A rental firm hires out equipment to builders' merchants, feed stores and farm depots, where one person shifts sacks between floor, pallet and lorry all day. It needs a hand-guided, air-powered sack manipulator on a floor column. The machine carries the sack and the operator steers it.

Crews change often, levers get knocked, and the sheds are damp, unheated and full of cement dust. A slipped hand or a knock must not drop a sack, and neither may a burst hose or lost air supply. Between hires the firm swaps cylinders and valves with hand tools, so these must be standard sizes that any dealer stocks.

The maker is a small steel fabricator. It has no dedicated moulds or casting tools, and it welds by hand in simple jigs.

| Need | Target or limit |
|---|---|
| Yearly volume | 300 |
| Rated load | 100 kg |
| Usual sack | 50 kg, woven, 400 mm wide, 620 mm long |
| Air supply | 0.8 MPa |
| Reach from column axis to sack centre | 0.8 m or less, out to at least 2.5 m at every height |
| Turning | all round the column, any number of turns one way |
| Sack's underside | from the floor to at least 1.7 m |
| Clear height under the roof | 3.8 m |
| Lifting speed with a 50 kg sack | at least 0.15 m/s |
| Hand push with a 50 kg sack, within the reach above | at most 70 N |
| Life | 1 million lifts of 50 kg |
| Mass without sack | at most 200 kg |
| Floor fixing | six M20 anchors on a 340 mm circle |

**Design reasoning**

## What 100 kg at arm's length does

I allow 34 kg for the gripper with its vertical cylinder, so 134 kg hangs from the tip. At a full reach of 3.15 m that is 134 × 9.81 × 3.15 = 4.1 kN m. The arms' own weight brings the column to about 4.8 kN m. Six anchors on 340 mm then see up to 4 × 4.8 / (6 × 0.34) = 9.4 kN each.

The second case is a bent elbow, where the same load twists the inner arm. The third is everyday work with 50 kg, which sets hand forces and fatigue.

## Getting the sack up under a 3.8 m roof

| Choice | Taken | Also weighed | Why it loses |
|---|---|---|---|
| Reach | two arms with an elbow | jib with a trolley and one vertical cylinder | a 1.7 m stroke, drawn in above a sack at 1.7 m, needs 4.07 m |
| Lift | 500 mm vertical hoist, then a rising boom | boom alone | it must swing 39° each way, and pulls the sack 300 mm sideways from the start |
| Shoulder | short spindle plus two rollers on the column | spindle alone | 4.8 kN m on 60 mm is 226 MPa, against 96 |
| Grip | two jaws under the sack | vacuum pad | woven cloth leaks, and the pad draws in dust |

The inner arm is 1,400 mm, the boom pivot stands 392 mm beyond the elbow, and the boom is 1,355 mm to its hanger. The boom swings from 44° below level to 15° above, and its cylinder's covers stop it at each end. With the cylinder unpinned nothing else would end its rise before the tubes are crushed, so a 6 mm heel on the boom then meets the post's cap.

## Two cylinders on one line

| Axis | Needs with 100 kg | Has at 0.8 MPa |
|---|---|---|
| Boom, bottom | 1.34 kN m | 6.28 kN × 0.367 m = 2.30 kN m |
| Boom, level | 1.87 kN m | 6.28 kN × 0.381 m = 2.39 kN m |
| Boom, top | 1.80 kN m | 6.28 kN × 0.341 m = 2.14 kN m |
| Hoist | 134 × 9.81 = 1.31 kN | 2.24 kN |
| Each jaw | 110 N m, estimated | 1.87 kN × 91 mm = 170 N m at 0.6 MPa |

The boom cylinder is 100 mm bore. An 80 mm bore gives 1.53 kN m when level and fails. The hoist is 63 mm; a 50 mm bore gives 1.32 kN, which leaves nothing for friction.

One valve feeds both. The hoist moves at 0.47 MPa, and the boom needs 0.47 at its lowest and 0.49 from 37° below level. The sack should rise plumb before the boom lifts far, but friction may blur that order and the boom may start first, which must be tested.

## A shoulder that turns for ever

Rollers about 0.32 m below the hub's middle turn the overturning moment into a couple of 15 kN. Two rollers at 24° each side share it, 8.2 kN each with the arm straight and an estimated 9.1 with the elbow bent. That presses on the track at about 900 MPa, so the column's top is a separate thick head with a hardened band.

Above it the hub turns on two tapered roller bearings. The spindle is shrunk into a screwed cap, so it has no weld or step where it bends most. Its 11.8 mm bore carries the air to a rotary union. A sprung laminate pad on the track keeps the arm where it is left.

## An elbow that is stiff but light to push

The elbow bears 2.4 kN m. Needle bearings 132 mm apart take 18 kN each. They run directly on a hardened 35 mm pin, stressed to about 129 MPa (10.4 kN × 52 mm over 4.2 cm³). A dry laminate washer carries the frame, so its drag rises with the load and steadies the arm. Rubber buffers stop the fold at 159°.

The boom is 40 × 40 × 4 tube. At the cylinder's lug it bears 1.31 kN × 395 mm over 5.8 cm³, about 90 MPa.

## Jaws that stay shut

One compact cylinder between two upright levers shuts the jaws as it extends, and cross links keep them in step. The lips open to about 490 mm for a 400 mm sack. A pilot-operated check valve traps the closing air. Letting go takes one hand on the lever and one on a normally closed push-button valve, so a single slip or knock opens nothing.

## Pieces for a saw, a laser and a lathe

At 300 a year nothing repays a mould, so all made pieces start as tube, plate or bar.

| Pieces | Material | Process, and what it asks |
|---|---|---|
| Column, flange, gussets | S235 | sawn and laser-cut; gussets share the flange's 16 mm plate |
| Column head | C45 | turned; track and cap seat in one chucking |
| Arm, frame and boom tubes | S355 | sawn and coped; closed tubes vented |
| Hub and sleeve | S355 | thick tube, bored after welding |
| Spindle, elbow pin | 42CrMo4 | turned; pin hardened and ground |
| Pivot pins, jaw shafts | C45 | turned, zinc-plated |
| Jaws | S355 | laser-cut and bent |
| Hood, saddle, end plates | S235 | laser-cut; hood and saddle bent |
| Boom and jaw bushes | phosphor bronze | turned, pressed in |
| Drag pad and washer | phenolic laminate | sawn or turned |

Lift cylinders follow ISO 15552 and the jaw cylinder ISO 21287. Bearings, valves, rod ends and fittings are also bought.

## Air lines

The supply air climbs behind the column in a 10 mm tube, enters the column near its top and passes through the spindle and the rotary union. A second 10 mm tube follows the arm and boom, with a slack bow at the elbow and a free loop at the tip. A Y splits it to the two hand valves. Hose-burst valves sit in both lift cylinders' ports, and a non-return valve in the inlet holds height if the supply fails.

## Building and mending it

1. Weld, finish the bores, paint.
2. Press bearings and bushes on the bench; shrink the spindle into its cap.
3. Anchor the column, plug in the supply tube and screw down the cap. Lower the arm on and set the rollers.
4. Slide on the elbow frame and drop its pin in from above.
5. Pin the boom cylinder and the boom. File the heel until it just clears the post's cap with the cylinder fully out, so that the cylinder's cover takes the thrust.
6. Build the gripper on the bench, hang it and connect the tubes.

Each lift cylinder comes off with spanners and hexagon keys. After swapping the boom cylinder, set its rod end so that the heel again just clears the post's cap at full stroke; 1 mm more stroke would put the thrust on the heel. The jaw cylinder sits on clipped pins.

## Check against the brief

The model that follows still lacks three things asked for below: dampers against a torn sack, protection for the rollers' track and a dryer for the air. They hold up its release.

| Target | Verdict |
|---|---|
| 300 a year | met: no made piece needs a mould or casting tool |
| 100 kg at 0.8 MPa | to be tested; at the boom's top 2.14 against 1.80 kN m leaves 16% for friction and back pressure, and the arm's weld toe sees an estimated 146 MPa |
| Usual sack | met for width, 490 mm opening; grip to be tested |
| Reach | met: 2.76 m at the lowest boom, 3.15 m level; in to 0.66 m |
| Endless turning | met: the shoulder has no stop, and its air passes a rotary union |
| Floor to 1.7 m | not shown under load: 1.73 m as drawn leaves only 30 mm for sag, and with 100 kg the column alone takes 4.8 kN m × 1.88 m / (210 GPa × 845 cm⁴) × 3.1 m = 16 mm. The sag of arm, frame and boom has to be added, then measured; if the sum passes 30 mm, the column must be taller |
| 3.8 m roof | met: boom tip at 2.93 m |
| 0.15 m/s | to be tested; 120 l/min should give about 0.17 |
| Push of 70 N | to be tested; at 2.5 m and the lowest boom, an estimated 13 N m of drag and 10 N m of twist over 0.59 m make 39 N |
| 1 million lifts | to be tested: the arm's weld toe sees an estimated 87 MPa with 50 kg, and folding the elbow takes it off again. A good toe, class 100 at 2 million cycles, bears 100 × 2^(1/3) = 126 MPa, or 93 with a safety factor of 1.35. An arm of 80 × 60 × 5 tube would see 125; 100 × 60 × 6.3 has 32.3 cm³ against 22.5 even on its weaker side, and 125 × 22.5 / 32.3 = 87. But a load-carrying fillet is only class 90, bears only 84 with the same factor and falls short, so these welds must be fully penetrated |
| 200 kg | to be weighed; estimated at 155 to 180 kg without the dampers |
| Anchors | met: six 22 mm holes on a 340 mm circle |
| Air loss, burst hose, knock | to be tested; valves are in place for each |
| Damp, cold, cement dust | not shown: bearings are sealed and the air is filtered, but the rollers' track is bare steel and the air has no dryer. The track needs wipers and a rust-resistant surface that bears the rollers and still lets the drag pad grip; the supply needs a dryer, against ice |
| Standard cylinders and valves, hand tools | met for the cylinders: hand tools do, bores and mounts are standard, and dealers stock the lift strokes of 400 and 500 mm. Not shown for the valves: a jaw valve with a detent at one end and a spring at the other must be found in stock, or replaced. Strokes of 450 and 630 mm would lift the sack to 1.99 m, but are often made to order |

Some weak spots remain, and the first must have its cure:

- **Torn sack.** Neither lift cylinder has a lock. If a 50 kg sack tears away, the gripper springs up by an estimated 700 mm. Throttled breathers brake it, but nobody may lean over it. Because somebody will, each lift cylinder needs an oil damper that checks a sudden rise but leaves the gripper free to turn; its stroke, force and fixing have still to be worked out, and its drag and weight must be tested against the 16% left at the boom's top. After losing the full payload with the boom high, the boom cylinder and its pins need inspection.
- **Overrun.** When the lever is let go, a sack runs on by an estimated 35 to 65 mm. This stays open until the firm says whether its crews can work with that.
- **Straight elbow.** Beyond about 3.07 m the push to change reach climbs steeply, but only 2.5 m is asked for.
- **Light sacks.** The pressure interlock behind the two-handed release can't tell a sack of 25 kg or less from an empty gripper. The firm has yet to answer whether it handles such sacks; if so, the release needs a guard that senses the sack itself.

design.py (build123d, millimetres) builds the pieces and their assembly, and ends with product, the parts list, where each made piece names the folder of its shop programs. Its other words: bodies: what moves as one, the first standing still; joins: how the copies of a body hold; joints: a tree, each at 0 in the pose drawn; after: joints that move first; holds_by: the pair that keeps a setting, or hand, or load; stops: copies that meet at the end of a range; loops: pins that close a linkage; cables: drawn only; order: each copy with the way it comes from, and how far; show: about six seconds of the product at work; stands: false if it is held, hung or bolted down; mounted: what a wall, door or bench holds; comes_out: pulls right out; carries: the load of its use; yearly: how many are made in a year; spec: the ratings, loads, sizes and flows of such a product; turn: leaves its place by turning; drives: what moves each axis; tools: tool points with their payload. Part 1 of 4:

FILE: design.py
"""Column-mounted pneumatic sack manipulator: slewing arm, elbow frame, air-lifted boom, hoist cylinder and clamshell gripper."""
from collections import namedtuple
from math import acos, asin, atan2, cos, degrees, dist, hypot, radians, sin, sqrt, tan

from build123d import *


# ---------------------------------------------------------------- pose
ARM_HEADING, BOOM_HEADING, BOOM_DROOP, GRIPPER_HEADING = 239, 214.5, 8, 30
AIR_MPA, AIR_MPA_MOST, PAYLOAD_KG = 0.8, 0.85, 100  # regulator set for the payload, and its limit; a 50 kg sack needs 0.5 MPa
JAW_MPA, INTERLOCK_MPA, LIFT_FLOW = 0.6, 0.21, 120  # the jaws' own regulator, the interlock's switching point, and the lift throttle's l/min
BREATHER_AREA = 4  # effective mm2 at which the exhaust throttle in each lift cylinder's idle port is locked

# ---------------------------------------------------------------- stock
Section = namedtuple("Section", "w h wall r")
ARM_TUBE, SQUARE_TUBE, POST_TUBE = Section(60, 100, 6.3, 9.5), Section(40, 40, 4, 6), Section(40, 40, 5, 6)
FLAT_TUBE, LUG_TUBE = Section(40, 30, 3, 4.5), Section(40, 70, 4, 6)
THICK, HEAVY, PLATE, MEDIUM, SHEET, THIN = 20, 16, 8, 6, 4, 3
WELD_PLAY, VENT_D = 0.4, 4  # every closed tube is vented
RUN, SLIP, BUSH_RUN = 0.05, 0.02, 0.1  # running play, locating play, and play in a bush, which closes by about 0.05 when pressed in
LEAD, RELIEF_L, RELIEF_DEPTH = 1, 4, 0.8  # lead-in chamfer; length of a thread's relief, and its depth in pitches
Thread = namedtuple("Thread", "d pitch")
G18, G14, G38, G12 = Thread(9.73, 0.907), Thread(13.16, 1.337), Thread(16.66, 1.337), Thread(20.96, 1.814)  # ISO 228 pipe threads G1/8, G1/4, G3/8, G1/2
M4, M5, M6, M8, M10 = Thread(4, 0.7), Thread(5, 0.8), Thread(6, 1), Thread(8, 1.25), Thread(10, 1.5)
M12, M16, M20 = Thread(12, 1.75), Thread(16, 2), Thread(20, 2.5)
M14_FINE, M16_FINE, M20_FINE, M55_FINE = Thread(14, 1.5), Thread(16, 1.5), Thread(20, 1.5), Thread(55, 2)
WASHERS = {8: (8.4, 16, 1.6), 12: (13, 24, 2.5), 16: (17, 30, 3), 20: (21, 37, 3)}  # ISO 7089: bore, outside, thickness
LOCKNUTS = {12: (18, 10.8, 14.4), 16: (24, 14.8, 19.6), 20: (30, 18, 24)}  # ISO 7040: across flats, hexagon, height

# ---------------------------------------------------------------- column
FLANGE_D, DRAIN_D = 400, 60
ANCHORS, ANCHOR_PCD, ANCHOR_HOLE = 6, 340, 22  # for M20 floor anchors
COLUMN_D, COLUMN_WALL, COLUMN_TOP = 159, 6, 2200
# The head is thick tube, turned outside as the rollers' track: 900 MPa with the payload, so that band is hardened and left bare.
# It is butt-welded on in a bevel over its spigot, and dressed flush
HEAD_Z, HEAD_BORE, HEAD_SPIGOT_D, HEAD_SPIGOT_L, HEAD_BEVEL = 1880, 131, 145, 10, 5
TRACK_UP, TRACK_W = 35, 55
# The cap, with spindle and air fitting, is screwed into the welded and painted column, and lifts out again. Its spigot centres it on the track and takes the shear;
# the screws, class 10.9 and tightened to 13 kN, bear 5 kN at most
CAP_SEAT_D, CAP_PLAY, CAP_L, CAP_FLANGE, CAP_SPIGOT_L, CAP_HUB_D = 133, 0.1, 60, 18, 10, 100
CAP_SCREWS, CAP_PCD, CAP_HOLE, CAP_SINK_D, CAP_SINK, CAP_TAP_L, CAP_DRILL_L = 12, 145, 6.6, 11, 7, 16, 20
COLUMN_L, HEAD_L, CAP_SEAT_L = HEAD_Z - HEAVY, COLUMN_TOP - CAP_FLANGE - HEAD_Z, CAP_SPIGOT_L + 2
GUSSETS, GUSSET_W, GUSSET_H, GUSSET_NOSE, GUSSET_SNIPE = 4, 46, 145, 6, 10
GUSSET_T = HEAVY  # cut from the flange's plate, since their toes take the anchors' pull
BRACKET_Z, BRACKET_W, BRACKET_H = 1300, 116, 70  # behind the column, at hand height and over 600 below the rollers
AIR_BLOCK, SHUT_OFF_W, AIR_SCREWS = 53, 45, ((-22, -18), (44, -18))
INLET_Z, GROMMET_HOLE, HAND_HOLE = 1816, 16, 40  # the supply tube enters the column's back, and is turned upward through the hand hole
INLET_COVER_H, INLET_COVER_ARC, INLET_SCREW_PITCH, INLET_SCREW_HOLE = 72, 50, 56, 5.5

# ---------------------------------------------------------------- shoulder: two tapered roller bearings back to back, above a DIN 3760 shaft seal
Slew = namedtuple("Slew", "bore d width cup_w seal_bore housing housing_bore")
SHOULDER = Slew(60, 85, 17, 14, 70, 95, 77)  # bearing 32912, seal 70 x 85 x 8
CUP_TIGHT, SEAL_W = 0.04, 8  # cup seats are P7
CONE_DEPTH = SEAL_W + 1
HUB_Z, HUB_L, HUB_SEAT, HUB_TOP_SEAT = 2216, 110, CONE_DEPTH + SHOULDER.width, 37
# With the payload and the elbow bent, the spindle bears up to 2,050 N m, 96 MPa, and a roller 9.1 kN. So the spindle has no step or weld there:
# it is shrunk into the heated cap from below, against its head. Its nut sets the bearings' end play to 0.02 to 0.05
SPINDLE_TIGHT, SPINDLE_HEAD_D, SPINDLE_HEAD_L, SPINDLE_NOSE, SPINDLE_BORE, PORT_TAP_L = 0.08, 68, 8, 15.5, 11.8, 14
SEAL_RING_L = HUB_Z + CONE_DEPTH - COLUMN_TOP
JOURNAL_TOP = HUB_Z + HUB_L - HUB_TOP_SEAT + SHOULDER.width - COLUMN_TOP
JOURNAL_STEP, SPINDLE_L, SPINDLE_FOOT = JOURNAL_TOP - 3, JOURNAL_TOP + SPINDLE_NOSE, CAP_L + SPINDLE_HEAD_L
HUB_CAP_T, HUB_CAP_SPIGOT, HUB_CAP_HOLE, HUB_CAP_TIGHT = 4, 6, 30, 0.06
PRY_GAP, PRY_DEPTH = 2, 3  # a groove under the cap's rim takes two screwdrivers

# ---------------------------------------------------------------- elbow: a hardened pin in two needle bearings NK 35/30, each behind a seal ring
# With the payload each bearing bears 18 kN, under a third of its static rating on a raceway of 56 HRC.
SLEEVE_Z, SLEEVE_L, SLEEVE_D, SLEEVE_BORE, ELBOW_PIN_D = 2168, 172, 63, 39, 35
NEEDLE_D, NEEDLE_L, NEEDLE_PLAY, NEEDLE_TIGHT, NEEDLE_SEAL_W = 45, 30, 0.03, 0.03, 4  # seats N6; the needles' own circle is F6
NEEDLE_DEPTH = LEAD + NEEDLE_SEAL_W
NEEDLE_SEAT = NEEDLE_DEPTH + NEEDLE_L
# The frame's weight lies on a dry laminate washer, so the drag follows the load: 7 N m empty, 13 with a 50 kg sack and 18 with the payload.
# With that sack the reach changes with 40 N at 25 degrees of bend, 22 at 45 and 12 at 90. The twisted arm adds or takes up to 10 N m, with the payload 22,
# of which the hand holds what the drag doesn't: nothing, or 2 N
DRAG_WASHER_D, DRAG_WASHER_BORE, DRAG_WASHER_T = 62, 35.5, 3

# ---------------------------------------------------------------- inner arm
ARM_L, ARM_Z = 1400, 2271
ARM_UNDER = ARM_Z - ARM_TUBE.h / 2
STRUT_X, STRUT_L = 135, 285
KINK_X, BRACE_RISE = 1155, 13.4
TAIL_Z, TAIL_L = ARM_UNDER - SQUARE_TUBE.h / 2, ARM_L - KINK_X
BRACE_X = STRUT_X + SQUARE_TUBE.h / 2
BRACE_L = (KINK_X - BRACE_X) / cos(radians(BRACE_RISE))
ROLLER_D, ROLLER_W, ROLLER_SIDE, ROLLER_SPREAD = 47, 24, 0.8, 24  # stud track roller NUKRE 47; its eccentric collar sets it against the column
ROLLER_STUD_L, ROLLER_THREAD_L, ROLLER_NUT_H, ECCENTRIC_D, ECCENTRIC_L, ECCENTRIC = 40.5, 21, 16, 24, 18, 1
ROLLER_ORBIT = (COLUMN_D + ROLLER_D) / 2
ROLLER_PLACES = [Rot(0, 0, side * ROLLER_SPREAD) * Pos(ROLLER_ORBIT, 0) * Rot(0, 0, side * 90) for side in (1, -1)]
ROLLER_SEATS = [tuple((place * Pos(ECCENTRIC, 0)).position)[:2] for place in ROLLER_PLACES]
FORK_TOP, FORK_EAR, FORK_CLEAR, FORK_END, FORK_HALF = ARM_UNDER - STRUT_L, 22, 83, 160, 25
# Disc springs press a pad on the track with 450 N: 14 N m, which with the bearings holds the shoulder on a column that is plumb within 0.2 degrees.
# Screwed home, it parks the arm
DRAG_BORE, DRAG_PAD_D, DRAG_PAD_L, DRAG_SPRING_L, DRAG_SCREW_L, DRAG_TAP_L = 12.5, 12, 50, 9, 20, 28
# Rubber buffers on the arm's sides meet the post at 160 degrees, with the handle still 70 mm from the column at any height
BUFFER_BACK, BUFFER_UP, BUFFER_D, BUFFER_L, BUFFER_THREAD_L, BUFFER_STUD_L = 302, 12, 40, 55, 9, ARM_TUBE.w + 16
CLIP_XS, CLIP_DROP = (470, 760), 16  # tube clips on the arm's far side

# ---------------------------------------------------------------- elbow frame
UPPER_Z, LOWER_Z, BOSS_D, BOSS_L, ELBOW_FLOAT = 2380, 2143, 46, 50, 3
UPPER_BOSS_Z, LOWER_BOSS_Z, BOSS_FOOT = SLEEVE_Z + SLEEVE_L + DRAG_WASHER_T, SLEEVE_Z - ELBOW_FLOAT - BOSS_L, 5
ELBOW_PIN_Z, ELBOW_PIN_L, ELBOW_HEAD_D, ELBOW_HEAD_L = UPPER_Z + SQUARE_TUBE.h / 2, 313, 42, 4  # it hangs by its head; 150 MPa at most, in the plain shank
LOCK_PIN_D, LOCK_PIN_L, LOCK_PIN_UP = 8, 45, 14  # a spring pin through the lower boss keeps it from turning
POST_X, POST_LEAN, POST_BELOW, POST_L, POST_CAP = 279, 7, 27, 454, 36
DIAGONAL_X, DIAGONAL_Z, DIAGONAL_RISE = 56, UPPER_Z + SQUARE_TUBE.h / 2, 30
PIVOT_X, PIVOT_Z, RAM_PIN_Z = 392, 2545, 2140
CHEEK_R, CHEEK_TOP, CHEEK_BOTTOM, CHEEK_LAP, PACKER_W = 27, 2558, 2492, 8, 28
PACKER_L, PACKER_Z = 84, 2523  # packers set the cheeks wider than the boom
LUG_R, LUG_LAP = 20, 10


def post_x(z):
    """The post's centre line at a height."""
    return POST_X + (z - LOWER_Z) * tan(radians(POST_LEAN))


def post_back(z):
    return post_x(z) - SQUARE_TUBE.h / 2 / cos(radians(POST_LEAN))


DIAGONAL_L = (post_back(DIAGONAL_Z) - DIAGONAL_X) * cos(radians(POST_LEAN)) / cos(radians(DIAGONAL_RISE + POST_LEAN))

# ---------------------------------------------------------------- boom
BOOM_L, BOOM_NOSE, HANGER_DROP = 1355, 32, 4
BOOM_BOSS_D, BOOM_BOSS_L = 46, 46
HEEL_FOOT, HEEL_REACH, HEEL_Y, HEEL_PLAY = 70, 72, -8, 0.1  # the heel stands beside the grease nipple, and is filed to just clear the post's cap
ROD_PIN_X, ROD_LUG_L, ROD_LUG_BEHIND, ROD_END_ROOM = 960, 48, 18, 4  # room between the rod end's head and the lug's raw floor
SLOT_W, HANGER_BACK = 28, 55  # the slot is open to the nose, and its end stops the hanger at this angle from square
ROOF_HOLE = 30  # clears the rod end's head, so that its ball can rock its full 15 degrees to each side
TIE_XS = (780, 1230)
SAG_TIES = ((160, 43, -80, 0.16), (345, 35, -78, -0.1))  # where the two tubes hang tied together: x, y, z and their fall along x
Bush = namedtuple("Bush", "bore d length flange_d flange_t tight")
BOOM_BUSH, JAW_BUSH = Bush(25, 31, 18, 40, 2.5, 0.07), Bush(20, 25, 18, 32, 3.5, 0.06)
LEVER_BUSH, CLEVIS_BUSH = Bush(12, 20, 12, 0, 0, 0.05), Bush(16, 20, 20, 0, 0, 0.05)  # oil-filled sintered bronze

# ---------------------------------------------------------------- pivot pins: diameter, grip, thread, head across flats, head height, play
Pin = namedtuple("Pin", "d grip thread flats head play")
BOOM_PIN = Pin(BOOM_BUSH.bore, POST_TUBE.w + 2 * (MEDIUM + PLATE), M20, 32, 10, BUSH_RUN)
RAM_PIN = Pin(20, POST_TUBE.w + 2 * PLATE, M16, 27, 8, RUN)
ROD_PIN = Pin(20, LUG_TUBE.w, M16, 27, 8, RUN)
HANGER_PIN = Pin(16, SQUARE_TUBE.w, M12, 22, 7, RUN)

# ---------------------------------------------------------------- tie-rod cylinders with ISO 15552 mounting faces, and their ball rod ends
Cyl = namedtuple("Cyl", "bore stroke dead rod side bolts screw nose_d nose_l stick_out thread thread_l port")  # dead: the length over the covers, less the stroke
RAM = Cyl(100, 400, 138, 25, 110, 89, M10, 55, 38, 51, M20_FINE, 40, G12)
HOIST = Cyl(63, 500, 121, 20, 77, 56.5, M8, 45, 24, 37, M16_FINE, 32, G38)
COVER_L, COVER_SPIGOT, COVER_PILOT, BARREL_WALL, PORT_IN, COVER_THREAD_L, PORT_DEPTH = 38, 5, 4, 2.5, 16, 16, 12
TIE_NUT_WALL = 2.5
RodEnd = namedtuple("RodEnd", "bore head width ball ball_w reach shank collar")
RAM_END, HOIST_END = RodEnd(20, 50, 18, 35, 25, 77, 27.5, 34), RodEnd(16, 42, 15, 28.6, 21, 64, 22, 27)  # ISO 8139 rod ends M20 x 1.5 and M16 x 1.5
ROD_PIN_DROP = SQUARE_TUBE.h / 2 + LUG_TUBE.h - LUG_TUBE.wall - ROD_END_ROOM - RAM_END.head / 2
EYE_REACH, EYE_PLATE, EYE_R = 41, 11, 30  # ISO 15552 MP6 rear eye for 100 mm bore, with the rod end's size of ball
RAM_SHUT = EYE_REACH + RAM.dead + RAM.stroke + RAM.stick_out + RAM.thread.d / 2 + RAM_END.reach
HOIST_SHUT = HOIST.dead + HOIST.stroke + HOIST.stick_out + HOIST.thread.d / 2 + HOIST_END.reach
SLOT_BACK = (SQUARE_TUBE.h / 2 - HANGER_DROP) * tan(radians(HANGER_BACK)) + HOIST_END.shank / 2 / cos(radians(HANGER_BACK))
SLOT_FORTH, NOSE_ROOF = BOOM_NOSE + SLOT_W / 2 + 1, SQUARE_TUBE.h / 2 - SQUARE_TUBE.wall + HANGER_DROP
HANGER_FORTH = 90 + degrees(atan2(NOSE_ROOF, BOOM_NOSE) - asin(HOIST_END.shank / 2 / hypot(NOSE_ROOF, BOOM_NOSE)))

# ---------------------------------------------------------------- gripper; origin in the middle of the hood's top, -y toward the operator
BOX_L, BOX_H, HOOD_TOP, SKIRT_L, SKIRT_SLOPE = 340, 165, 252, 108, 62
HOOD_L = BOX_L - 2 * MEDIUM
HOOD_LINE = [(side * (HOOD_TOP / 2 + run * cos(radians(SKIRT_SLOPE))), -SHEET / 2 - run * sin(radians(SKIRT_SLOPE))) for side, run in ((-1, SKIRT_L), (-1, 0), (1, 0), (1, SKIRT_L))]
NOTCH_WS, NOTCH_FROM, NOTCH_R, HOOD_WINDOW = (56, 90), 26, 5, HOIST.side + 2  # the rear notch also clears the jaw cylinder's clevis
HOOD_HOLES, HOOD_HOLE_D = ((-68, -80), (-96, -80), (-124, -80)), 14
INTERLOCK_AT, INTERLOCK_BODY, INTERLOCK_SCREWS = (-110, -10), (50, 40, 36), ((-18, 12), (18, 12))  # under the hood
SADDLE_DROP, SADDLE_W, SADDLE_L, SADDLE_HOLE, SADDLE_PILOT = 34, 94, 170, 9, HOIST.nose_d + 0.5
SADDLE_LINE = [(side * SADDLE_W / 2, z) for side, z in ((-1, -SHEET), (-1, -SADDLE_DROP - SHEET / 2), (1, -SADDLE_DROP - SHEET / 2), (1, -SHEET))]
SHAFT_Y, SHAFT_Z, LOBE_R, CORNER_R = 130, -160, 22, 8
FINGER_CUT = (40, 23)
SHAFT_L, CLIP_SPAN, CLIP_GROOVE_D, CLIP_GROOVE_W, CIRCLIP_T = BOX_L + SHEET + 10, BOX_L + SHEET + 1, 19, 1.3, 1.2  # grooves for DIN 471 circlips
SHAFT_FLAT, SHAFT_FLAT_L, KEEPER_R, KEEPER_PLAY = 7.5, 9, 17, 0.2  # one keeper over a flat on each shaft stops both from turning
JAW_HUB_D, JAW_HUB_WALL, JAW_HUB_L, JAW_SEAT_L = 34, 5, 320, 20
JAW_LINE = [(34, -34), (66, -126), (46, -218), (14, -228)]  # outward and up from the shaft: top edge, knee, foot, lip
JAW_T, JAW_BEND_R, JAW_L, JAW_TOP_L, JAW_HOLE_D, JAW_HOLE_PITCH, JAW_HOLES, LIP_R = 5, 8, 490, 364, 46, 92, (4, 5), 15
# The arms run down the shoulder and round the knee. With the cylinder stalled and all its force on the lip, their welds' toes bear 80 MPa: four million grips
JAW_ARM_X, ARM_HUB_R, ARM_EYE_R, ARM_TOE, ARM_PAST_KNEE = JAW_HOLE_PITCH, 27, 17, 5, 10
LEVER_PIN, LEVER_KNEE = (36.5, 91), 40  # the lever is cranked round the cylinder's clevis; the lips open 490 mm, for sacks up to 450 wide
CRANK_R, CRANK_UP, CRANK_DOWN, LINK_R = 42, 97, 239, 13  # the cross link keeps the jaws in step
UP_PIN, DOWN_PIN = ((CRANK_R * cos(radians(a)), CRANK_R * sin(radians(a))) for a in (CRANK_UP, CRANK_DOWN))
LINK_ENDS = (-SHAFT_Y - UP_PIN[0], SHAFT_Z + UP_PIN[1]), (SHAFT_Y + DOWN_PIN[0], SHAFT_Z + DOWN_PIN[1])
LINK_L = dist(*LINK_ENDS)
FORK_GAP = 12.3  # 12 B13, as a DIN 71752 rod fork for a 12 mm pin
FORK_W = FORK_GAP + 2 * MEDIUM
CLEVIS_RIM, CLEVIS_HEAD_L, CLEVIS_TIP, E_GROOVE_D, E_GROOVE_W = 3, 3, 4.5, 10, 1.25  # groove for a DIN 6799 clip
# ISO 21287 compact cylinder 63 x 100, with G1/8 ports, an ISO 15552 AB6 clevis behind, and a jam nut and ISO 8140 fork M12 x 1.25 on its rod
JAW_BORE, JAW_STROKE, JAW_ROD, JAW_SIDE, JAW_BODY_L, JAW_PISTON = 63, 100, 20, 75, 149, 21
JAW_CLEVIS, REAR_GAP, REAR_W, REAR_PLATE, REAR_GROOVE_D, REAR_GROOVE_W = 32, 21, 51, 10, 12, 1.35
JAW_STICK_OUT, JAW_NUT, FORK_L = 8, 6, 48
JAW_FORK = JAW_STICK_OUT + JAW_NUT + FORK_L
JAW_PORTS, JAW_PORT_FACE = (JAW_CLEVIS + 10, JAW_CLEVIS + JAW_BODY_L - 10), JAW_SIDE / 2 + 5
JAW_SHUT = JAW_CLEVIS + JAW_BODY_L + JAW_FORK
JAW_SPAN = 2 * (SHAFT_Y + LEVER_PIN[0])

# ---------------------------------------------------------------- handle and valves
HANDLE_D, HANDLE_WALL, HANDLE_BEND_R = 20, 2, 45
HANDLE_W, LEG_Z, LEG_L, LEG_RISE, UPRIGHT_L, UPRIGHT_LEAN = BOX_L + HANDLE_D, -80, 279, 11, 237, 16
HANDLE_KNEE = (-LEG_L * cos(radians(LEG_RISE)), LEG_Z + LEG_L * sin(radians(LEG_RISE)))
HANDLE_TOP = (HANDLE_KNEE[0] + UPRIGHT_L * sin(radians(UPRIGHT_LEAN)), HANDLE_KNEE[1] + UPRIGHT_L * cos(radians(UPRIGHT_LEAN)))
CROSSBAR_D, CROSSBAR_L, CROSSBAR_BELOW, CROSSBAR_PLAY = 16, HANDLE_W - 14, 143, 0.3
PANEL_X, PANEL_W, PANEL_H, PANEL_LEAN = -30, 192, 116, 8
_top_bar = (-CROSSBAR_BELOW * sin(radians(PANEL_LEAN)), CROSSBAR_BELOW * cos(radians(PANEL_LEAN)))
_brow = 1 - HANDLE_D / 2 / dist((0, PANEL_H), _top_bar)
PANEL_LINE = [(0, CROSSBAR_D / 2), (0, PANEL_H), (_top_bar[0] * _brow, PANEL_H + (_top_bar[1] - PANEL_H) * _brow)]
VALVE_PITCH, VALVE_UP, VALVE_HOLE = 140, 82, 22.5
VALVE_W, VALVE_T, VALVE_L, VALVE_NECK, VALVE_PORT_PITCH, LEVER_ROOT, LEVER_THROW = 35, 26, 84, Thread(22, 1.5), 21, 20, 15
SUPPLY_D, TUBE_D, PILOT_D = 10, 8, 4
RELEASE_AT, RELEASE_BODY, RELEASE_SCREWS = (-72, 30), (44, 30, 22), ((-16, -10), (16, 10))  # behind the panel, with its button past the left edge
BUTTON_D, BUTTON_TRAVEL = 20, 3

# The sack that the jaws hold: x, half width, bottom, top
SACK_ROWS = [(-355, 196, -318, -298), (-325, 195, -378, -246), (-265, 193, -424, -212), (-170, 192, -455, -202), (-60, 192, -468, -208),
             (50, 192, -471, -214), (150, 192, -462, -232), (230, 194, -436, -288), (272, 196, -400, -380)]
SACK_FULLNESS = 2.4


# ================================================================ sketches and features that several pieces use
UP = (Align.CENTER, Align.CENTER, Align.MIN)
DOWN = (Align.CENTER, Align.CENTER, Align.MAX)
CUT = Mode.SUBTRACT


def tube_section(tube, x=0):
    """A rectangular hollow section across X."""
    with BuildSketch(Plane.YZ.offset(x)) as section:
        RectangleRounded(tube.w, tube.h, tube.r)
        RectangleRounded(tube.w - 2 * tube.wall, tube.h - 2 * tube.wall, tube.r - tube.wall, mode=CUT)
    return section.sketch


def saw_cut(x, bevel):
    """The plane of a slanted cut through the X axis; its top leans toward +X."""
    return Plane(origin=(x, 0, 0), z_dir=(cos(radians(bevel)), 0, -sin(radians(bevel))))


def cope_start(tube_w, round_d):
    """Where a tube is sawn, measured from the axis of the round that it is coped to."""
    return int(sqrt(round_d**2 - tube_w**2) / 2)


def half_section(*points):
    """The (radius, z) outline of a round piece."""
    with BuildSketch(Plane.XZ) as section:
        Polygon(*points, align=None)
    return section.sketch


def taut_outline(*circles):
    """An outline drawn anticlockwise round circles (x, y, r); r = 0 is a corner."""
    runs = []
    for (x0, y0, r0), (x1, y1, r1) in zip(circles, circles[1:] + circles[:1]):
        a = atan2(y1 - y0, x1 - x0) - acos((r0 - r1) / hypot(x1 - x0, y1 - y0))
        runs.append(((x0 + r0 * cos(a), y0 + r0 * sin(a)), (x1 + r1 * cos(a), y1 + r1 * sin(a))))
    with BuildSketch() as outline:
        with BuildLine():
            for (start, end), (following, _) in zip(runs, runs[1:] + runs[:1]):
                Line(start, end)
                if dist(end, following) > 1e-6:
                    TangentArc(end, following, tangent=(end[0] - start[0], end[1] - start[1]))
        make_face()
    return outline.sketch


def beside(line, offset):
    """The corners of a polyline that runs parallel to another, on its left."""
    ways = [(Vector(b) - Vector(a)).normalized() for a, b in zip(line, line[1:])]
    lefts = [Vector(-w.Y, w.X) for w in ways]
    corners = [Vector(p) + (a + b) * (offset / (1 + a.dot(b))) for p, a, b in zip(line, lefts[:1] + lefts, lefts + lefts[-1:])]
    return [(c.X, c.Y) for c in corners]


def turn_at(line, i):
    """Degrees by which a polyline turns left at a corner."""
    (x0, y0), (x1, y1), (x2, y2) = line[i - 1:i + 2]
    return (degrees(atan2(y2 - y1, x2 - x1) - atan2(y1 - y0, x1 - x0)) + 180) % 360 - 180


def folded_section(line, t, plane, radius=None):
    """Sheet folded along a centre line; the inside radius is one thickness unless another is given."""
    left, right, radius = beside(line, t / 2), beside(line, -t / 2), radius or t
    with BuildSketch(plane) as section:
        Polygon(*right, *left[::-1], align=None)
        for i in range(1, len(line) - 1):
            inner, outer = (left[i], right[i]) if turn_at(line, i) > 0 else (right[i], left[i])
            fillet(section.vertices().sort_by_distance((*inner, 0))[0], radius)
            fillet(section.vertices().sort_by_distance((*outer, 0))[0], radius + t)
    return section.sketch


def facet(line, i):
    """The middle plane of one flat of a sheet that is folded in Y and Z: x along X, y from corner i to the next."""
    (y0, z0), (y1, z1) = line[i:i + 2]
    return Plane(origin=(0, y0, z0), x_dir=(1, 0, 0), z_dir=(0, z0 - z1, y1 - y0))


def hexagon(flats, z=0):
    with BuildSketch(Plane.XY.offset(z)) as sketch:
        RegularPolygon(flats / 2, 6, major_radius=False)
    return sketch.sketch


def corner_chamfer(flats, z, way):
    """What a 30 degree chamfer takes off a hexagon's corners at its top (way 1) or bottom (way -1)."""
    return half_section((flats * 0.48, z), (flats * 0.68, z), (flats * 0.68, z - way * flats * 0.2 * tan(radians(30))))


def drill(d, at, along, depth):
    """A flat-ended hole in the piece that is being built."""
    with Locations(Plane(origin=at, z_dir=along)):
        Cylinder(d / 2, depth, align=UP, mode=CUT)


def stud(d, at, along, length):
    """A round boss on the piece that is being built."""
    with Locations(Plane(origin=at, z_dir=along)):
        Cylinder(d / 2, length, align=UP)


def ring(d, bore, length, lead=0.0):
    with BuildPart() as part:
        Cylinder(d / 2, length, align=UP)
        Hole(bore / 2)
        if lead:
            chamfer(part.edges().filter_by(GeomType.CIRCLE), lead)
    return part.part


X, Y, Z = Vector(1, 0, 0), Vector(0, 1, 0), Vector(0, 0, 1)


# ================================================================ column
def make_base_flange():
    with BuildPart() as part:
        Cylinder(FLANGE_D / 2, HEAVY, align=UP)
        Hole(DRAIN_D / 2)
        with PolarLocations(ANCHOR_PCD / 2, ANCHORS):
            Hole(ANCHOR_HOLE / 2)
    return part.part


def make_column():
    with BuildPart() as part:
        Cylinder(COLUMN_D / 2, COLUMN_L, align=UP)
        Hole(COLUMN_D / 2 - COLUMN_WALL)
        drill(GROMMET_HOLE, (0, 0, INLET_Z - HEAVY), Y, COLUMN_D)
        drill(HAND_HOLE, (0, 0, INLET_Z - HEAVY), -X, COLUMN_D)
        for side in (1, -1):
            drill(M5.d, (0, 0, INLET_Z - HEAVY + side * INLET_SCREW_PITCH / 2), -X, COLUMN_D)
    return part.part


def cap_screw_circle():
    return [tuple(place.position)[:2] for place in PolarLocations(CAP_PCD / 2, CAP_SCREWS)]


def make_column_head():
    rim, spigot, bore, seat = COLUMN_D / 2, HEAD_SPIGOT_D / 2, HEAD_BORE / 2, CAP_SEAT_D / 2
    with BuildPart() as part:
        revolve(half_section((bore, -HEAD_SPIGOT_L), (spigot - LEAD, -HEAD_SPIGOT_L), (spigot, LEAD - HEAD_SPIGOT_L), (spigot, 0), (rim - HEAD_BEVEL, 0), (rim, HEAD_BEVEL),
                             (rim, HEAD_L - LEAD / 2), (rim - LEAD / 2, HEAD_L), (seat + LEAD, HEAD_L), (seat, HEAD_L - LEAD), (seat, HEAD_L - CAP_SEAT_L), (bore, HEAD_L - CAP_SEAT_L)), Axis.Z)
        for x, y in cap_screw_circle():
            drill(M6.d, (x, y, HEAD_L), -Z, CAP_TAP_L)
            drill(M6.d - M6.pitch, (x, y, HEAD_L), -Z, CAP_DRILL_L)
    return part.part


def make_inlet_cover():
    """Rolled to the column, whose axis is Z."""
    with BuildPart() as part:
        with BuildSketch(Plane.XZ.rotated((0, 0, -INLET_COVER_ARC / 2))):
            with Locations(((COLUMN_D + SHEET) / 2, 0)):
                Rectangle(SHEET, INLET_COVER_H)
        revolve(axis=Axis.Z, revolution_arc=INLET_COVER_ARC)
        for side in (1, -1):
            drill(INLET_SCREW_HOLE, (0, 0, side * INLET_SCREW_PITCH / 2), X, COLUMN_D)
    return part.part


def make_gusset():
    with BuildPart() as part:
        with BuildSketch():
            Polygon((GUSSET_SNIPE, 0), (GUSSET_W, 0), (GUSSET_W, GUSSET_NOSE), (GUSSET_NOSE, GUSSET_H), (0, GUSSET_H), (0, GUSSET_SNIPE), align=None)
        extrude(amount=GUSSET_T)
    return part.part


def make_column_cap():
    """From below: the hub that grips the spindle, the spigot, and the flange with its sunk screws."""
    rim, spigot, hub, bore, edge = COLUMN_D / 2, (CAP_SEAT_D - CAP_PLAY) / 2, CAP_HUB_D / 2, SHOULDER.bore / 2, LEAD / 2
    under, step = CAP_L - CAP_FLANGE, CAP_L - CAP_FLANGE - CAP_SPIGOT_L
    with BuildPart() as part:
        revolve(half_section((bore + LEAD, 0), (hub - LEAD, 0), (hub, LEAD), (hub, step), (spigot - LEAD, step), (spigot, step + LEAD), (spigot, under), (rim - edge, under),
                             (rim, under + edge), (rim, CAP_L - edge), (rim - edge, CAP_L), (bore + LEAD, CAP_L), (bore, CAP_L - LEAD), (bore, LEAD)), Axis.Z)
        with Locations(*[(x, y, CAP_L) for x, y in cap_screw_circle()]):
            CounterBoreHole(CAP_HOLE / 2, CAP_SINK_D / 2, CAP_SINK)
    return part.part


def make_spindle():
    """Head, shrink seat, journal and thread for the locknut; z = 0 is the cap's top. Its bore carries the air, with G1/4 at each end."""
    head, seat, journal, nose = SPINDLE_HEAD_D / 2, (SHOULDER.bore + SPINDLE_TIGHT) / 2, (SHOULDER.bore - SLIP) / 2, M55_FINE.d / 2
    step, relief = JOURNAL_STEP, nose - RELIEF_DEPTH * M55_FINE.pitch
    with BuildPart() as part:
        revolve(half_section((0, -SPINDLE_FOOT), (head - LEAD, -SPINDLE_FOOT), (head, LEAD - SPINDLE_FOOT), (head, -CAP_L), (seat, -CAP_L), (seat, -LEAD), (journal, LEAD),
                             (journal, step - LEAD / 2), (journal - LEAD / 2, step), (relief, step), (relief, step + RELIEF_L), (nose, step + RELIEF_L),
                             (nose, SPINDLE_L - LEAD), (nose - LEAD, SPINDLE_L), (0, SPINDLE_L)), Axis.Z)
        Hole(SPINDLE_BORE / 2)
        drill(G14.d, (0, 0, SPINDLE_L), -Z, PORT_TAP_L)
        drill(G14.d, (0, 0, -SPINDLE_FOOT), Z, PORT_TAP_L)
    return part.part


def make_air_bracket():
    with BuildPart() as part:
        with BuildSketch():
            RectangleRounded(BRACKET_W, BRACKET_H, MEDIUM)
            with Locations(*AIR_SCREWS):
                Circle(M5.d / 2, mode=CUT)
        extrude(amount=MEDIUM)
    return part.part


# ================================================================ inner arm
def make_inner_arm():
    start, end = cope_start(ARM_TUBE.w, SHOULDER.housing), ARM_L - cope_start(ARM_TUBE.w, SLEEVE_D)
    with BuildPart() as part:
        extrude(tube_section(ARM_TUBE, start), end - start)
        Hole(SHOULDER.housing / 2)
        with Locations((ARM_L, 0)):
            Hole(SLEEVE_D / 2)
        for x in CLIP_XS:
            drill(M4.d, (x, 0, -CLIP_DROP), -Y, ARM_TUBE.w)
        drill(M8.d + 0.5, (ARM_L - BUFFER_BACK, -ARM_TUBE.w, BUFFER_UP), Y, 2 * ARM_TUBE.w)
        drill(VENT_D, (STRUT_X, 0, 0), -Z, ARM_TUBE.h)
    return part.part


def make_shoulder_hub():
    """Thick tube with a cup seat at each end and a tapped hole for a grease nipple."""
    with BuildPart() as part:
        Cylinder(SHOULDER.housing / 2, HUB_L, align=UP)
        Hole(SHOULDER.housing_bore / 2)
        drill(SHOULDER.d - CUP_TIGHT, (0, 0, 0), Z, HUB_SEAT)
        drill(SHOULDER.d - CUP_TIGHT, (0, 0, HUB_L), -Z, HUB_TOP_SEAT)
        ends = part.faces().sort_by(Axis.Z)
        chamfer(ends[0].edges() + ends[-1].edges(), LEAD)
        drill(M6.d, (0, 0, HUB_L / 2), -Y, SHOULDER.housing)
    return part.part


def make_elbow_sleeve():
    """Thick tube with a seat for bearing and seal at each end."""
    with BuildPart() as part:
        Cylinder(SLEEVE_D / 2, SLEEVE_L, align=UP)
        Hole(SLEEVE_BORE / 2)
        drill(NEEDLE_D - NEEDLE_TIGHT, (0, 0, 0), Z, NEEDLE_SEAT)
        drill(NEEDLE_D - NEEDLE_TIGHT, (0, 0, SLEEVE_L), -Z, NEEDLE_SEAT)
        ends = part.faces().sort_by(Axis.Z)
        chamfer(ends[0].edges() + ends[-1].edges(), LEAD)
        drill(M6.d, (0, 0, SLEEVE_L / 2), -Y, SLEEVE_D)  # grease nipple
    return part.part


def make_drag_washer():
    return ring(DRAG_WASHER_D, DRAG_WASHER_BORE, DRAG_WASHER_T, LEAD / 2)


def make_hub_cap():
    spigot, rim, recess = (SHOULDER.d - CUP_TIGHT + HUB_CAP_TIGHT) / 2, SHOULDER.housing / 2, SHOULDER.housing_bore / 2 + LEAD
    with BuildPart() as part:
        revolve(half_section((HUB_CAP_HOLE / 2, 0), (recess, 0), (recess, -HUB_CAP_SPIGOT), (spigot - LEAD / 2, -HUB_CAP_SPIGOT), (spigot, LEAD - HUB_CAP_SPIGOT),
                             (spigot, 0), (rim - PRY_DEPTH, 0), (rim - PRY_DEPTH, PRY_GAP), (rim, PRY_GAP), (rim, HUB_CAP_T - LEAD / 2),
                             (rim - LEAD / 2, HUB_CAP_T), (HUB_CAP_HOLE / 2, HUB_CAP_T)), Axis.Z)
    return part.part


def make_seal_ring():
    """Stands on the column's cap, carries the lower bearing, and is the seal's track."""
    return ring(SHOULDER.seal_bore, SHOULDER.bore, SEAL_RING_L, LEAD)


def make_strut():
    with BuildPart() as part:
        extrude(tube_section(SQUARE_TUBE), STRUT_L)
    return part.part


def make_brace():
    with BuildPart() as part:
        extrude(tube_section(SQUARE_TUBE, -SQUARE_TUBE.h), BRACE_L + 2 * SQUARE_TUBE.h)
        split(bisect_by=saw_cut(0, BRACE_RISE), keep=Keep.TOP)
        split(bisect_by=saw_cut(BRACE_L, BRACE_RISE / 2), keep=Keep.BOTTOM)
        drill(VENT_D, (SQUARE_TUBE.h, 0, 0), -Z, SQUARE_TUBE.h)
    return part.part


def make_brace_tail():
    with BuildPart() as part:
        extrude(tube_section(SQUARE_TUBE, -SQUARE_TUBE.h), SQUARE_TUBE.h + TAIL_L - cope_start(SQUARE_TUBE.w, SLEEVE_D))
        split(bisect_by=saw_cut(0, -BRACE_RISE / 2), keep=Keep.TOP)
        with Locations((TAIL_L, 0)):
            Hole(SLEEVE_D / 2)
    return part.part


def make_roller_plate():
    """Closes the strut's foot; its origin is on the column's axis."""
    with BuildPart() as part:
        with BuildSketch():
            add(taut_outline(*[(*seat, FORK_EAR) for seat in ROLLER_SEATS], (FORK_END - 6, 6 - FORK_HALF, 6), (FORK_END - 6, FORK_HALF - 6, 6)))
            Circle(FORK_CLEAR, mode=CUT)
        extrude(amount=THICK)
        with Locations(*ROLLER_SEATS):
            Hole(ECCENTRIC_D / 2)
        drill(DRAG_BORE, (FORK_END, 0, THICK / 2), -X, FORK_END)
        drill(M14_FINE.d, (FORK_END, 0, THICK / 2), -X, DRAG_TAP_L)
    return part.part


def make_drag_pad():
    with BuildPart() as part:
        Cylinder(DRAG_PAD_D / 2, DRAG_PAD_L, align=UP)
        chamfer(part.edges().sort_by(Axis.Z)[-1], LEAD / 2)
    return part.part


# ================================================================ elbow frame
def make_post():
    with BuildPart() as part:
        extrude(tube_section(POST_TUBE), POST_L)
    return part.part


def make_post_cap():
    with BuildPart() as part:
        with BuildSketch():
            RectangleRounded(POST_CAP, POST_CAP, SQUARE_TUBE.r - 2)
        extrude(amount=THIN)
    return part.part


def frame_member(tube, z):
    """From a boss on the elbow's axis to the leaning post."""
    with BuildPart() as part:
        extrude(tube_section(tube, cope_start(tube.w, BOSS_D)), post_back(z))
        split(bisect_by=saw_cut(post_back(z), POST_LEAN), keep=Keep.BOTTOM)
        Hole(BOSS_D / 2)
        drill(VENT_D, (post_back(z) / 2, 0, 0), -Z, tube.h)
    return part.part


def make_upper_member():
    return frame_member(SQUARE_TUBE, UPPER_Z)


def make_lower_member():
    return frame_member(FLAT_TUBE, LOWER_Z)


def make_diagonal():
    with BuildPart() as part:
        extrude(tube_section(FLAT_TUBE, -FLAT_TUBE.h), DIAGONAL_L + 2 * FLAT_TUBE.h)
        split(bisect_by=saw_cut(0, DIAGONAL_RISE - 90), keep=Keep.TOP)
        split(bisect_by=saw_cut(DIAGONAL_L, DIAGONAL_RISE + POST_LEAN), keep=Keep.BOTTOM)
        drill(VENT_D, (DIAGONAL_L / 2, 0, 0), -Z, FLAT_TUBE.h)
    return part.part


def make_upper_boss():
    """Its foot lies on the drag washer."""
    with BuildPart() as part:
        Cylinder(BOSS_D / 2, ELBOW_PIN_Z - UPPER_BOSS_Z, align=UP)
        Cylinder(DRAG_WASHER_D / 2, BOSS_FOOT, align=UP)
        Hole(ELBOW_PIN_D / 2)
        ends = part.faces().sort_by(Axis.Z)
        chamfer(ends[0].edges() + ends[-1].edges(), LEAD)
    return part.part


def make_lower_boss():
    with BuildPart() as part:
        add(ring(BOSS_D, ELBOW_PIN_D, BOSS_L, LEAD))
        drill(LOCK_PIN_D, (0, -BOSS_D / 2, LOCK_PIN_UP), Y, BOSS_D)
    return part.part


LOCK_PIN_DOWN = ELBOW_PIN_Z - LOWER_BOSS_Z - LOCK_PIN_UP


def make_elbow_pin():
    """A flat head above z = 0 and one plain shank through both bosses, which is the needles' raceway, with a long lead-in."""
    shank, head = (ELBOW_PIN_D - SLIP) / 2, ELBOW_HEAD_D / 2
    with BuildPart() as part:
        revolve(half_section((0, -ELBOW_PIN_L), (shank - 4, -ELBOW_PIN_L), (shank, 7 - ELBOW_PIN_L), (shank, 0), (head, 0),
                             (head, ELBOW_HEAD_L - LEAD), (head - LEAD, ELBOW_HEAD_L), (0, ELBOW_HEAD_L)), Axis.Z)
        drill(LOCK_PIN_D, (0, -head, -LOCK_PIN_DOWN), Y, ELBOW_HEAD_D)
    return part.part


def make_packer():
    with BuildPart() as part:
        with BuildSketch():
            RectangleRounded(PACKER_L, PACKER_W, 3)
        extrude(amount=MEDIUM)
    return part.part


def make_cheek():
    """Its origin is on the boom's pivot."""
    corners = [(post_x(z) + along - PIVOT_X, z - PIVOT_Z, 5) for z, along in ((CHEEK_TOP - 5, 5 - CHEEK_LAP), (CHEEK_BOTTOM + 5, 5 - CHEEK_LAP), (CHEEK_BOTTOM + 5, 2 * CHEEK_LAP))]
    with BuildPart() as part:
        extrude(taut_outline((0, 0, CHEEK_R), *corners), PLATE)
        Hole(BOOM_PIN.d / 2)
    return part.part


def make_cylinder_lug():
    """Its origin is on the boom cylinder's rear pin."""
    back = post_x(RAM_PIN_Z) - LUG_LAP - PIVOT_X + 4
    with BuildPart() as part:
        extrude(taut_outline((0, 0, LUG_R), (back, LUG_R - 6, 4), (back, 6 - LUG_R, 4)), PLATE)
        Hole(RAM_PIN.d / 2)
    return part.part


# ================================================================ boom
def make_boom():
    start = cope_start(SQUARE_TUBE.h, BOOM_BOSS_D)
    with BuildPart() as part:
        extrude(tube_section(SQUARE_TUBE, start), BOOM_L + BOOM_NOSE - start)
        with Locations(Plane.XZ):
            Hole(BOOM_BOSS_D / 2)
            with Locations((BOOM_L, -HANGER_DROP)):
                Hole(HANGER_PIN.d / 2)
        with BuildSketch(Plane.XY.offset(-SQUARE_TUBE.h / 2)):
            with Locations((BOOM_L + (SLOT_FORTH - SLOT_BACK) / 2, 0)):
                SlotOverall(SLOT_FORTH + SLOT_BACK, SLOT_W)
        extrude(amount=SQUARE_TUBE.wall, mode=CUT)
        drill(ROOF_HOLE, (BOOM_L, 0, 0), Z, SQUARE_TUBE.h)
    return part.part


def make_boom_boss():
    with BuildPart() as part:
        add(ring(BOOM_BOSS_D, BOOM_BUSH.d, BOOM_BOSS_L, LEAD))
        drill(M6.d, (0, 0, BOOM_BOSS_L / 2), Y, BOOM_BOSS_D)  # grease nipple
    return part.part


def make_boom_heel():
    """Stands on the boom and reaches back over the post's cap, on which it lies at the top of the swing; its origin is on the boom's pivot."""
    lean, turn, top = radians(POST_LEAN), radians(90 - POST_LEAN + BOOM_DROOP - BOOM_RANGE[1]), SQUARE_TUBE.h / 2
    rise = POST_L - POST_BELOW + THIN + HEEL_PLAY - (PIVOT_X - POST_X) * sin(lean) - (PIVOT_Z - LOWER_Z) * cos(lean)
    tail = [((rise + up) * cos(turn) - back * sin(turn), (rise + up) * sin(turn) + back * cos(turn)) for back, up in ((20, 26), (HEEL_REACH, 14), (HEEL_REACH, 0), (0, 0))]
    with BuildPart() as part:
        with BuildSketch():
            Polygon((cope_start(SQUARE_TUBE.h, BOOM_BOSS_D), top), (HEEL_FOOT, top), (HEEL_FOOT, top + MEDIUM), *tail, align=None)
            Circle(BOOM_BOSS_D / 2, mode=CUT)
        extrude(amount=MEDIUM)
    return part.part


def make_rod_lug():
    """Its origin is on the tube's axis, over the pin."""
    with BuildPart() as part:
        extrude(tube_section(LUG_TUBE, -ROD_LUG_BEHIND), ROD_LUG_L)
        with Locations(Plane.XZ):
            with Locations((0, (SQUARE_TUBE.h + LUG_TUBE.h) / 2 - ROD_PIN_DROP)):
                Hole(ROD_PIN.d / 2)
    return part.part


def bush(size):
    """A bronze bush from z = 0 up, with its flange below."""
    with BuildPart() as part:
        Cylinder((size.d + size.tight) / 2, size.length, align=UP)
        if size.flange_t:
            Cylinder(size.flange_d / 2, size.flange_t, align=DOWN)
        Hole(size.bore / 2)
        ends = part.faces().sort_by(Axis.Z)
        chamfer(ends[0].edges() + ends[-1].edges(), LEAD / 2)
    return part.part


def make_boom_bush():
    return bush(BOOM_BUSH)


def make_jaw_bush():
    return bush(JAW_BUSH)


def thread_length(pin):
    """Washer, locknut and two spare millimetres."""
    return round(WASHERS[pin.thread.d][2] + LOCKNUTS[pin.thread.d][2] + 2)


def pivot_pin(pin):
    """Hexagon head above z = 0, plain shank, and a smaller thread whose shoulder keeps the nut from squeezing the fork."""
    shank, nose, pitch = (pin.d - pin.play) / 2, pin.thread.d / 2, pin.thread.pitch
    relief, groove, tip = nose - RELIEF_DEPTH * pitch, -pin.grip - RELIEF_L, -pin.grip - thread_length(pin)
    with BuildPart() as part:
        extrude(hexagon(pin.flats), pin.head)
        revolve(corner_chamfer(pin.flats, pin.head, 1), Axis.Z, mode=CUT)
        revolve(half_section((0, 0), (0, tip), (nose - 0.75 * pitch, tip), (nose, tip + 0.75 * pitch), (nose, groove), (relief, groove), (relief, -pin.grip),
                             (shank - LEAD / 2, -pin.grip), (shank, LEAD / 2 - pin.grip), (shank, 0)), Axis.Z)
    return part.part


def make_boom_pin():
    return pivot_pin(BOOM_PIN)


def make_cylinder_pin():
    return pivot_pin(RAM_PIN)


def make_rod_pin():
    return pivot_pin(ROD_PIN)


def make_hanger_pin():
    return pivot_pin(HANGER_PIN)


def ball_spacer(end, gap):
    """Keeps a ball in the middle of a gap; it is slim enough to let the eye rock."""
    return ring(end.bore * 1.25, end.bore + 0.5, (gap - end.ball_w) / 2 - 0.5, 0.3)


def make_rod_spacer():
    return ball_spacer(RAM_END, LUG_TUBE.w - 2 * LUG_TUBE.wall)


def make_eye_spacer():
    return ball_spacer(RAM_END, POST_TUBE.w)


def make_hanger_spacer():
    return ball_spacer(HOIST_END, SQUARE_TUBE.w - 2 * SQUARE_TUBE.wall)


# ================================================================ gripper
def make_end_plate():
    outside = beside(HOOD_LINE, SHEET / 2)
    half, (cut_in, cut_up) = outside[-1][0], FINGER_CUT
    with BuildPart() as part:
        with BuildSketch() as outline:
            Polygon((-half, cut_up - BOX_H), (cut_in - half, -BOX_H), (half - cut_in, -BOX_H), (half, cut_up - BOX_H), *outside[::-1], align=None)
            fillet(outline.vertices(), CORNER_R)
            with Locations((-SHAFT_Y, SHAFT_Z), (SHAFT_Y, SHAFT_Z)):
                Circle(LOBE_R)
        extrude(amount=MEDIUM)
        with Locations((-SHAFT_Y, SHAFT_Z), (SHAFT_Y, SHAFT_Z)):
            Hole(JAW_BUSH.bore / 2)
    return part.part


def make_hood():
    with BuildPart() as part:
        extrude(folded_section(HOOD_LINE, SHEET, Plane.YZ), HOOD_L / 2, both=True)
        with BuildSketch():
            RectangleRounded(HOOD_WINDOW, HOOD_WINDOW, NOTCH_R)
            with Locations(*HOOD_HOLES):
                Circle(HOOD_HOLE_D / 2)
            with Locations(INTERLOCK_AT):
                with Locations(*INTERLOCK_SCREWS):
                    Circle(M4.d / 2)
        extrude(amount=-SHEET, mode=CUT)
        for plane, edge, width in zip((facet(HOOD_LINE, 0), facet(HOOD_LINE, 2)), (0, SKIRT_L), NOTCH_WS):
            with BuildSketch(plane):
                with Locations((JAW_ARM_X, edge)):
                    RectangleRounded(width, 2 * (SKIRT_L - NOTCH_FROM), NOTCH_R)
            extrude(amount=SHEET, both=True, mode=CUT)
    return part.part


def make_saddle():
    with BuildPart() as part:
        extrude(folded_section(SADDLE_LINE, SHEET, Plane.XZ), SADDLE_L / 2, both=True)
        with GridLocations(HOIST.bolts, HOIST.bolts, 2, 2):
            Hole(SADDLE_HOLE / 2)
        Hole(SADDLE_PILOT / 2)
    return part.part


def make_handle():
    corners = [(0, LEG_Z), HANDLE_KNEE, HANDLE_TOP]
    with BuildPart() as part:
        with BuildLine() as path:
            FilletPolyline(*[(-HANDLE_W / 2, *c) for c in corners], *[(HANDLE_W / 2, *c) for c in corners[::-1]], radius=HANDLE_BEND_R)
        with BuildSketch(Plane(origin=path.wire() @ 0, z_dir=path.wire() % 0)):
            Circle(HANDLE_D / 2)
            Circle(HANDLE_D / 2 - HANDLE_WALL, mode=CUT)
        sweep(path=path.wire())
    return part.part


def make_crossbar():
    with BuildPart() as part:
        with BuildSketch(Plane.YZ):
            Circle(CROSSBAR_D / 2)
            Circle(CROSSBAR_D / 2 - HANDLE_WALL, mode=CUT)
        extrude(amount=CROSSBAR_L / 2, both=True)
        with GridLocations(HANDLE_W - CROSSBAR_PLAY, 0, 2, 1):
            Hole(HANDLE_D / 2)
        drill(VENT_D, (0, 0, 0), -Z, CROSSBAR_D)
    return part.part

def make_valve_panel():
    with BuildPart() as part:
        extrude(folded_section(PANEL_LINE, THIN, Plane.YZ), PANEL_W / 2, both=True)
        for side in (1, -1):
            drill(VALVE_HOLE, (side * VALVE_PITCH / 2, -THIN, VALVE_UP), Y, 2 * THIN)
        for x, y in RELEASE_SCREWS:
            drill(M4.d, (RELEASE_AT[0] + x, -THIN, RELEASE_AT[1] - y), Y, 2 * THIN)
    return part.part


def make_jaw():
    """A tapered shoulder with four holes, a cheek with five, and a round-cornered lip that goes under the sack."""
    shoulder = dist(*JAW_LINE[:2]) - (JAW_BEND_R + JAW_T / 2) * tan(radians(abs(turn_at(JAW_LINE, 1)) / 2))
    lip = dist(*JAW_LINE[2:])
    with BuildPart() as part:
        extrude(folded_section(JAW_LINE, JAW_T, Plane.YZ, JAW_BEND_R), JAW_L / 2, both=True)
        with BuildSketch(facet(JAW_LINE, 0)):
            Polygon((JAW_TOP_L / 2, 0), (JAW_L / 2, 0), (JAW_L / 2, shoulder), align=None)
            mirror(about=Plane.YZ)
        extrude(amount=JAW_T, both=True, mode=CUT)
        with BuildSketch(facet(JAW_LINE, 2)):
            with Locations((0, lip)):
                Rectangle(JAW_L + 2, 2 * LIP_R)
            RectangleRounded(JAW_L, 2 * lip, LIP_R, mode=CUT)
        extrude(amount=JAW_T, both=True, mode=CUT)
        for i, count in enumerate(JAW_HOLES):
            with BuildSketch(facet(JAW_LINE, i)):
                with Locations((0, dist(*JAW_LINE[i:i + 2]) / 2)):
                    with GridLocations(JAW_HOLE_PITCH, 0, count, 1):
                        Circle(JAW_HOLE_D / 2)
            extrude(amount=JAW_T, both=True, mode=CUT)
    return part.part


def make_jaw_hub():
    with BuildPart() as part:
        Cylinder(JAW_HUB_D / 2, JAW_HUB_L)
        Hole(JAW_HUB_D / 2 - JAW_HUB_WALL)
        for side in (1, -1):
            drill(JAW_BUSH.d, (0, 0, side * JAW_HUB_L / 2), -Z * side, JAW_SEAT_L)
        drill(M6.d, (0, 0, 0), -Y, JAW_HUB_D)  # a nipple fills the hub with grease for both bushes
    return part.part


def on_jaw(flat, along, inward=0):
    """A point of a jaw's section: so far down the inner face of its shoulder (0) or cheek (1), and so far in from it."""
    point = facet(JAW_LINE, flat).from_local_coords((0, along, -JAW_T / 2 - inward))
    return point.Y, point.Z


def jaw_arm(*stations):
    """Joins hub and jaw, and runs through its stations to a bushed eye at the last."""
    circles = [(0, 0, ARM_HUB_R - 4), *[(*station, ARM_EYE_R) for station in stations]]
    knee = (*beside(JAW_LINE, -JAW_BEND_R - JAW_T / 2)[1], JAW_BEND_R)
    with BuildPart() as part:
        with BuildSketch():
            add(taut_outline((0, 0, ARM_HUB_R), (*on_jaw(1, ARM_PAST_KNEE, ARM_TOE), 0), (*on_jaw(1, ARM_PAST_KNEE), 0), knee, (*on_jaw(0, 0), 0)))
            for pair in zip(circles, circles[1:]):
                add(taut_outline(*pair))
        extrude(amount=PLATE)
        Hole((JAW_HUB_D + WELD_PLAY) / 2)
        with Locations(stations[-1]):
            Hole(LEVER_BUSH.d / 2)
    return part.part


def make_lever_arm():
    return jaw_arm((LEVER_PIN[0], LEVER_KNEE), LEVER_PIN)


def make_front_crank_arm():
    return jaw_arm(UP_PIN)


def make_rear_crank_arm():
    return jaw_arm(DOWN_PIN)


def make_cross_link():
    with BuildPart() as part:
        extrude(taut_outline((0, 0, LINK_R), (LINK_L, 0, LINK_R)), MEDIUM)
        with Locations((0, 0), (LINK_L, 0)):
            Hole(LEVER_BUSH.bore / 2)
    return part.part


def make_jaw_shaft():
    with BuildPart() as part:
        Cylinder((JAW_BUSH.bore - BUSH_RUN) / 2, SHAFT_L)
        chamfer(part.edges().filter_by(GeomType.CIRCLE), LEAD)
        for z in (CLIP_SPAN / 2, -CLIP_SPAN / 2 - CLIP_GROOVE_W):
            with BuildSketch(Plane.XY.offset(z)):
                Circle(JAW_BUSH.bore)
                Circle(CLIP_GROOVE_D / 2, mode=CUT)
            extrude(amount=CLIP_GROOVE_W, mode=CUT)
        with Locations((0, SHAFT_FLAT + JAW_BUSH.bore / 2, SHAFT_L / 2)):
            Box(JAW_BUSH.bore, JAW_BUSH.bore, SHAFT_FLAT_L, align=DOWN, mode=CUT)
    return part.part


def make_keeper():
    with BuildSketch() as eye:
        Circle((JAW_BUSH.bore + KEEPER_PLAY) / 2)
        with Locations((0, SHAFT_FLAT + KEEPER_PLAY + JAW_BUSH.bore / 2)):
            Rectangle(JAW_BUSH.bore, JAW_BUSH.bore, mode=CUT)
    with BuildPart() as part:
        with BuildSketch():
            SlotCenterToCenter(2 * SHAFT_Y, 2 * KEEPER_R)
            with GridLocations(2 * SHAFT_Y, 0, 2, 1):
                add(eye.sketch, mode=CUT)
        extrude(amount=SHEET)
    return part.part


CLEVIS_GRIP, REAR_GRIP = FORK_W + 0.3, REAR_W + 0.3


def headed_pin(d, grip, groove_d, groove_w):
    """A round head above z = 0, and a groove for an E-clip."""
    shank, head, tip = (d - BUSH_RUN) / 2, d / 2 + CLEVIS_RIM, -grip - CLEVIS_TIP
    with BuildPart() as part:
        revolve(half_section((0, tip), (shank - LEAD, tip), (shank, tip + LEAD), (shank, -grip - groove_w), (groove_d / 2, -grip - groove_w), (groove_d / 2, -grip),
                             (shank, -grip), (shank, 0), (head, 0), (head, CLEVIS_HEAD_L - LEAD / 2), (head - LEAD / 2, CLEVIS_HEAD_L), (0, CLEVIS_HEAD_L)), Axis.Z)
    return part.part


def make_clevis_pin():
    return headed_pin(LEVER_BUSH.bore, CLEVIS_GRIP, E_GROOVE_D, E_GROOVE_W)


# ================================================================ bought: fasteners
def make_cap_screw(d, length, head_d, key):
    with BuildPart() as part:
        Cylinder(head_d / 2, d, align=UP)
        chamfer(part.edges().sort_by(Axis.Z)[-1], d / 10)
        Cylinder(d / 2, length, align=DOWN)
        extrude(hexagon(key, d), -0.55 * d, mode=CUT)
    return part.part


def make_button_screw(d, length):
    with BuildPart() as part:
        revolve(half_section((0, -length), (d / 2, -length), (d / 2, 0), (0.95 * d, 0), (0.95 * d, 0.1 * d), (0.72 * d, 0.38 * d), (0.38 * d, 0.55 * d), (0, 0.55 * d)), Axis.Z)
        extrude(hexagon(0.6 * d, 0.55 * d), -0.35 * d, mode=CUT)
    return part.part


def make_set_screw(d, length):
    with BuildPart() as part:
        Cylinder(d / 2, length, align=DOWN)
        chamfer(part.edges().sort_by(Axis.Z)[0], d / 8)
        extrude(hexagon(d / 2), -d / 2, mode=CUT)
    return part.part


def make_nut(d, flats, hexagon_h, height):
    """A hexagon nut; what stands above the hexagon is the collar of a nylon insert."""
    with BuildPart() as part:
        extrude(hexagon(flats), hexagon_h)
        revolve(corner_chamfer(flats, hexagon_h, 1), Axis.Z, mode=CUT)
        revolve(corner_chamfer(flats, 0, -1), Axis.Z, mode=CUT)
        if height > hexagon_h:
            revolve(half_section((0, hexagon_h), (0.47 * flats, hexagon_h), (0.47 * flats, height - 2), (0.4 * flats, height), (0, height)), Axis.Z)
        Hole(d / 2)
    return part.part


def make_washer(d):
    bore, outside, t = WASHERS[d]
    return ring(outside, bore, t)


SLOTTED_NUT_D, SLOTTED_NUT_H = 75, 13.3


def make_slotted_nut():
    with BuildPart() as part:
        add(ring(SLOTTED_NUT_D, M55_FINE.d, SLOTTED_NUT_H))
        with PolarLocations(SLOTTED_NUT_D / 2, 4):
            Box(6, 7, SLOTTED_NUT_H, align=UP, mode=CUT)
    return part.part


def make_circlip():
    with BuildPart() as part:
        with BuildSketch():
            with Locations((-0.6, 0)):
                Circle(11.5)
            with Locations((11.6, 3), (11.6, -3)):
                Circle(2.3)
                Circle(1, mode=CUT)
            Circle(CLIP_GROOVE_D / 2, mode=CUT)
            with Locations((12, 0)):
                Rectangle(8, 1.6, mode=CUT)
        extrude(amount=CIRCLIP_T)
    return part.part
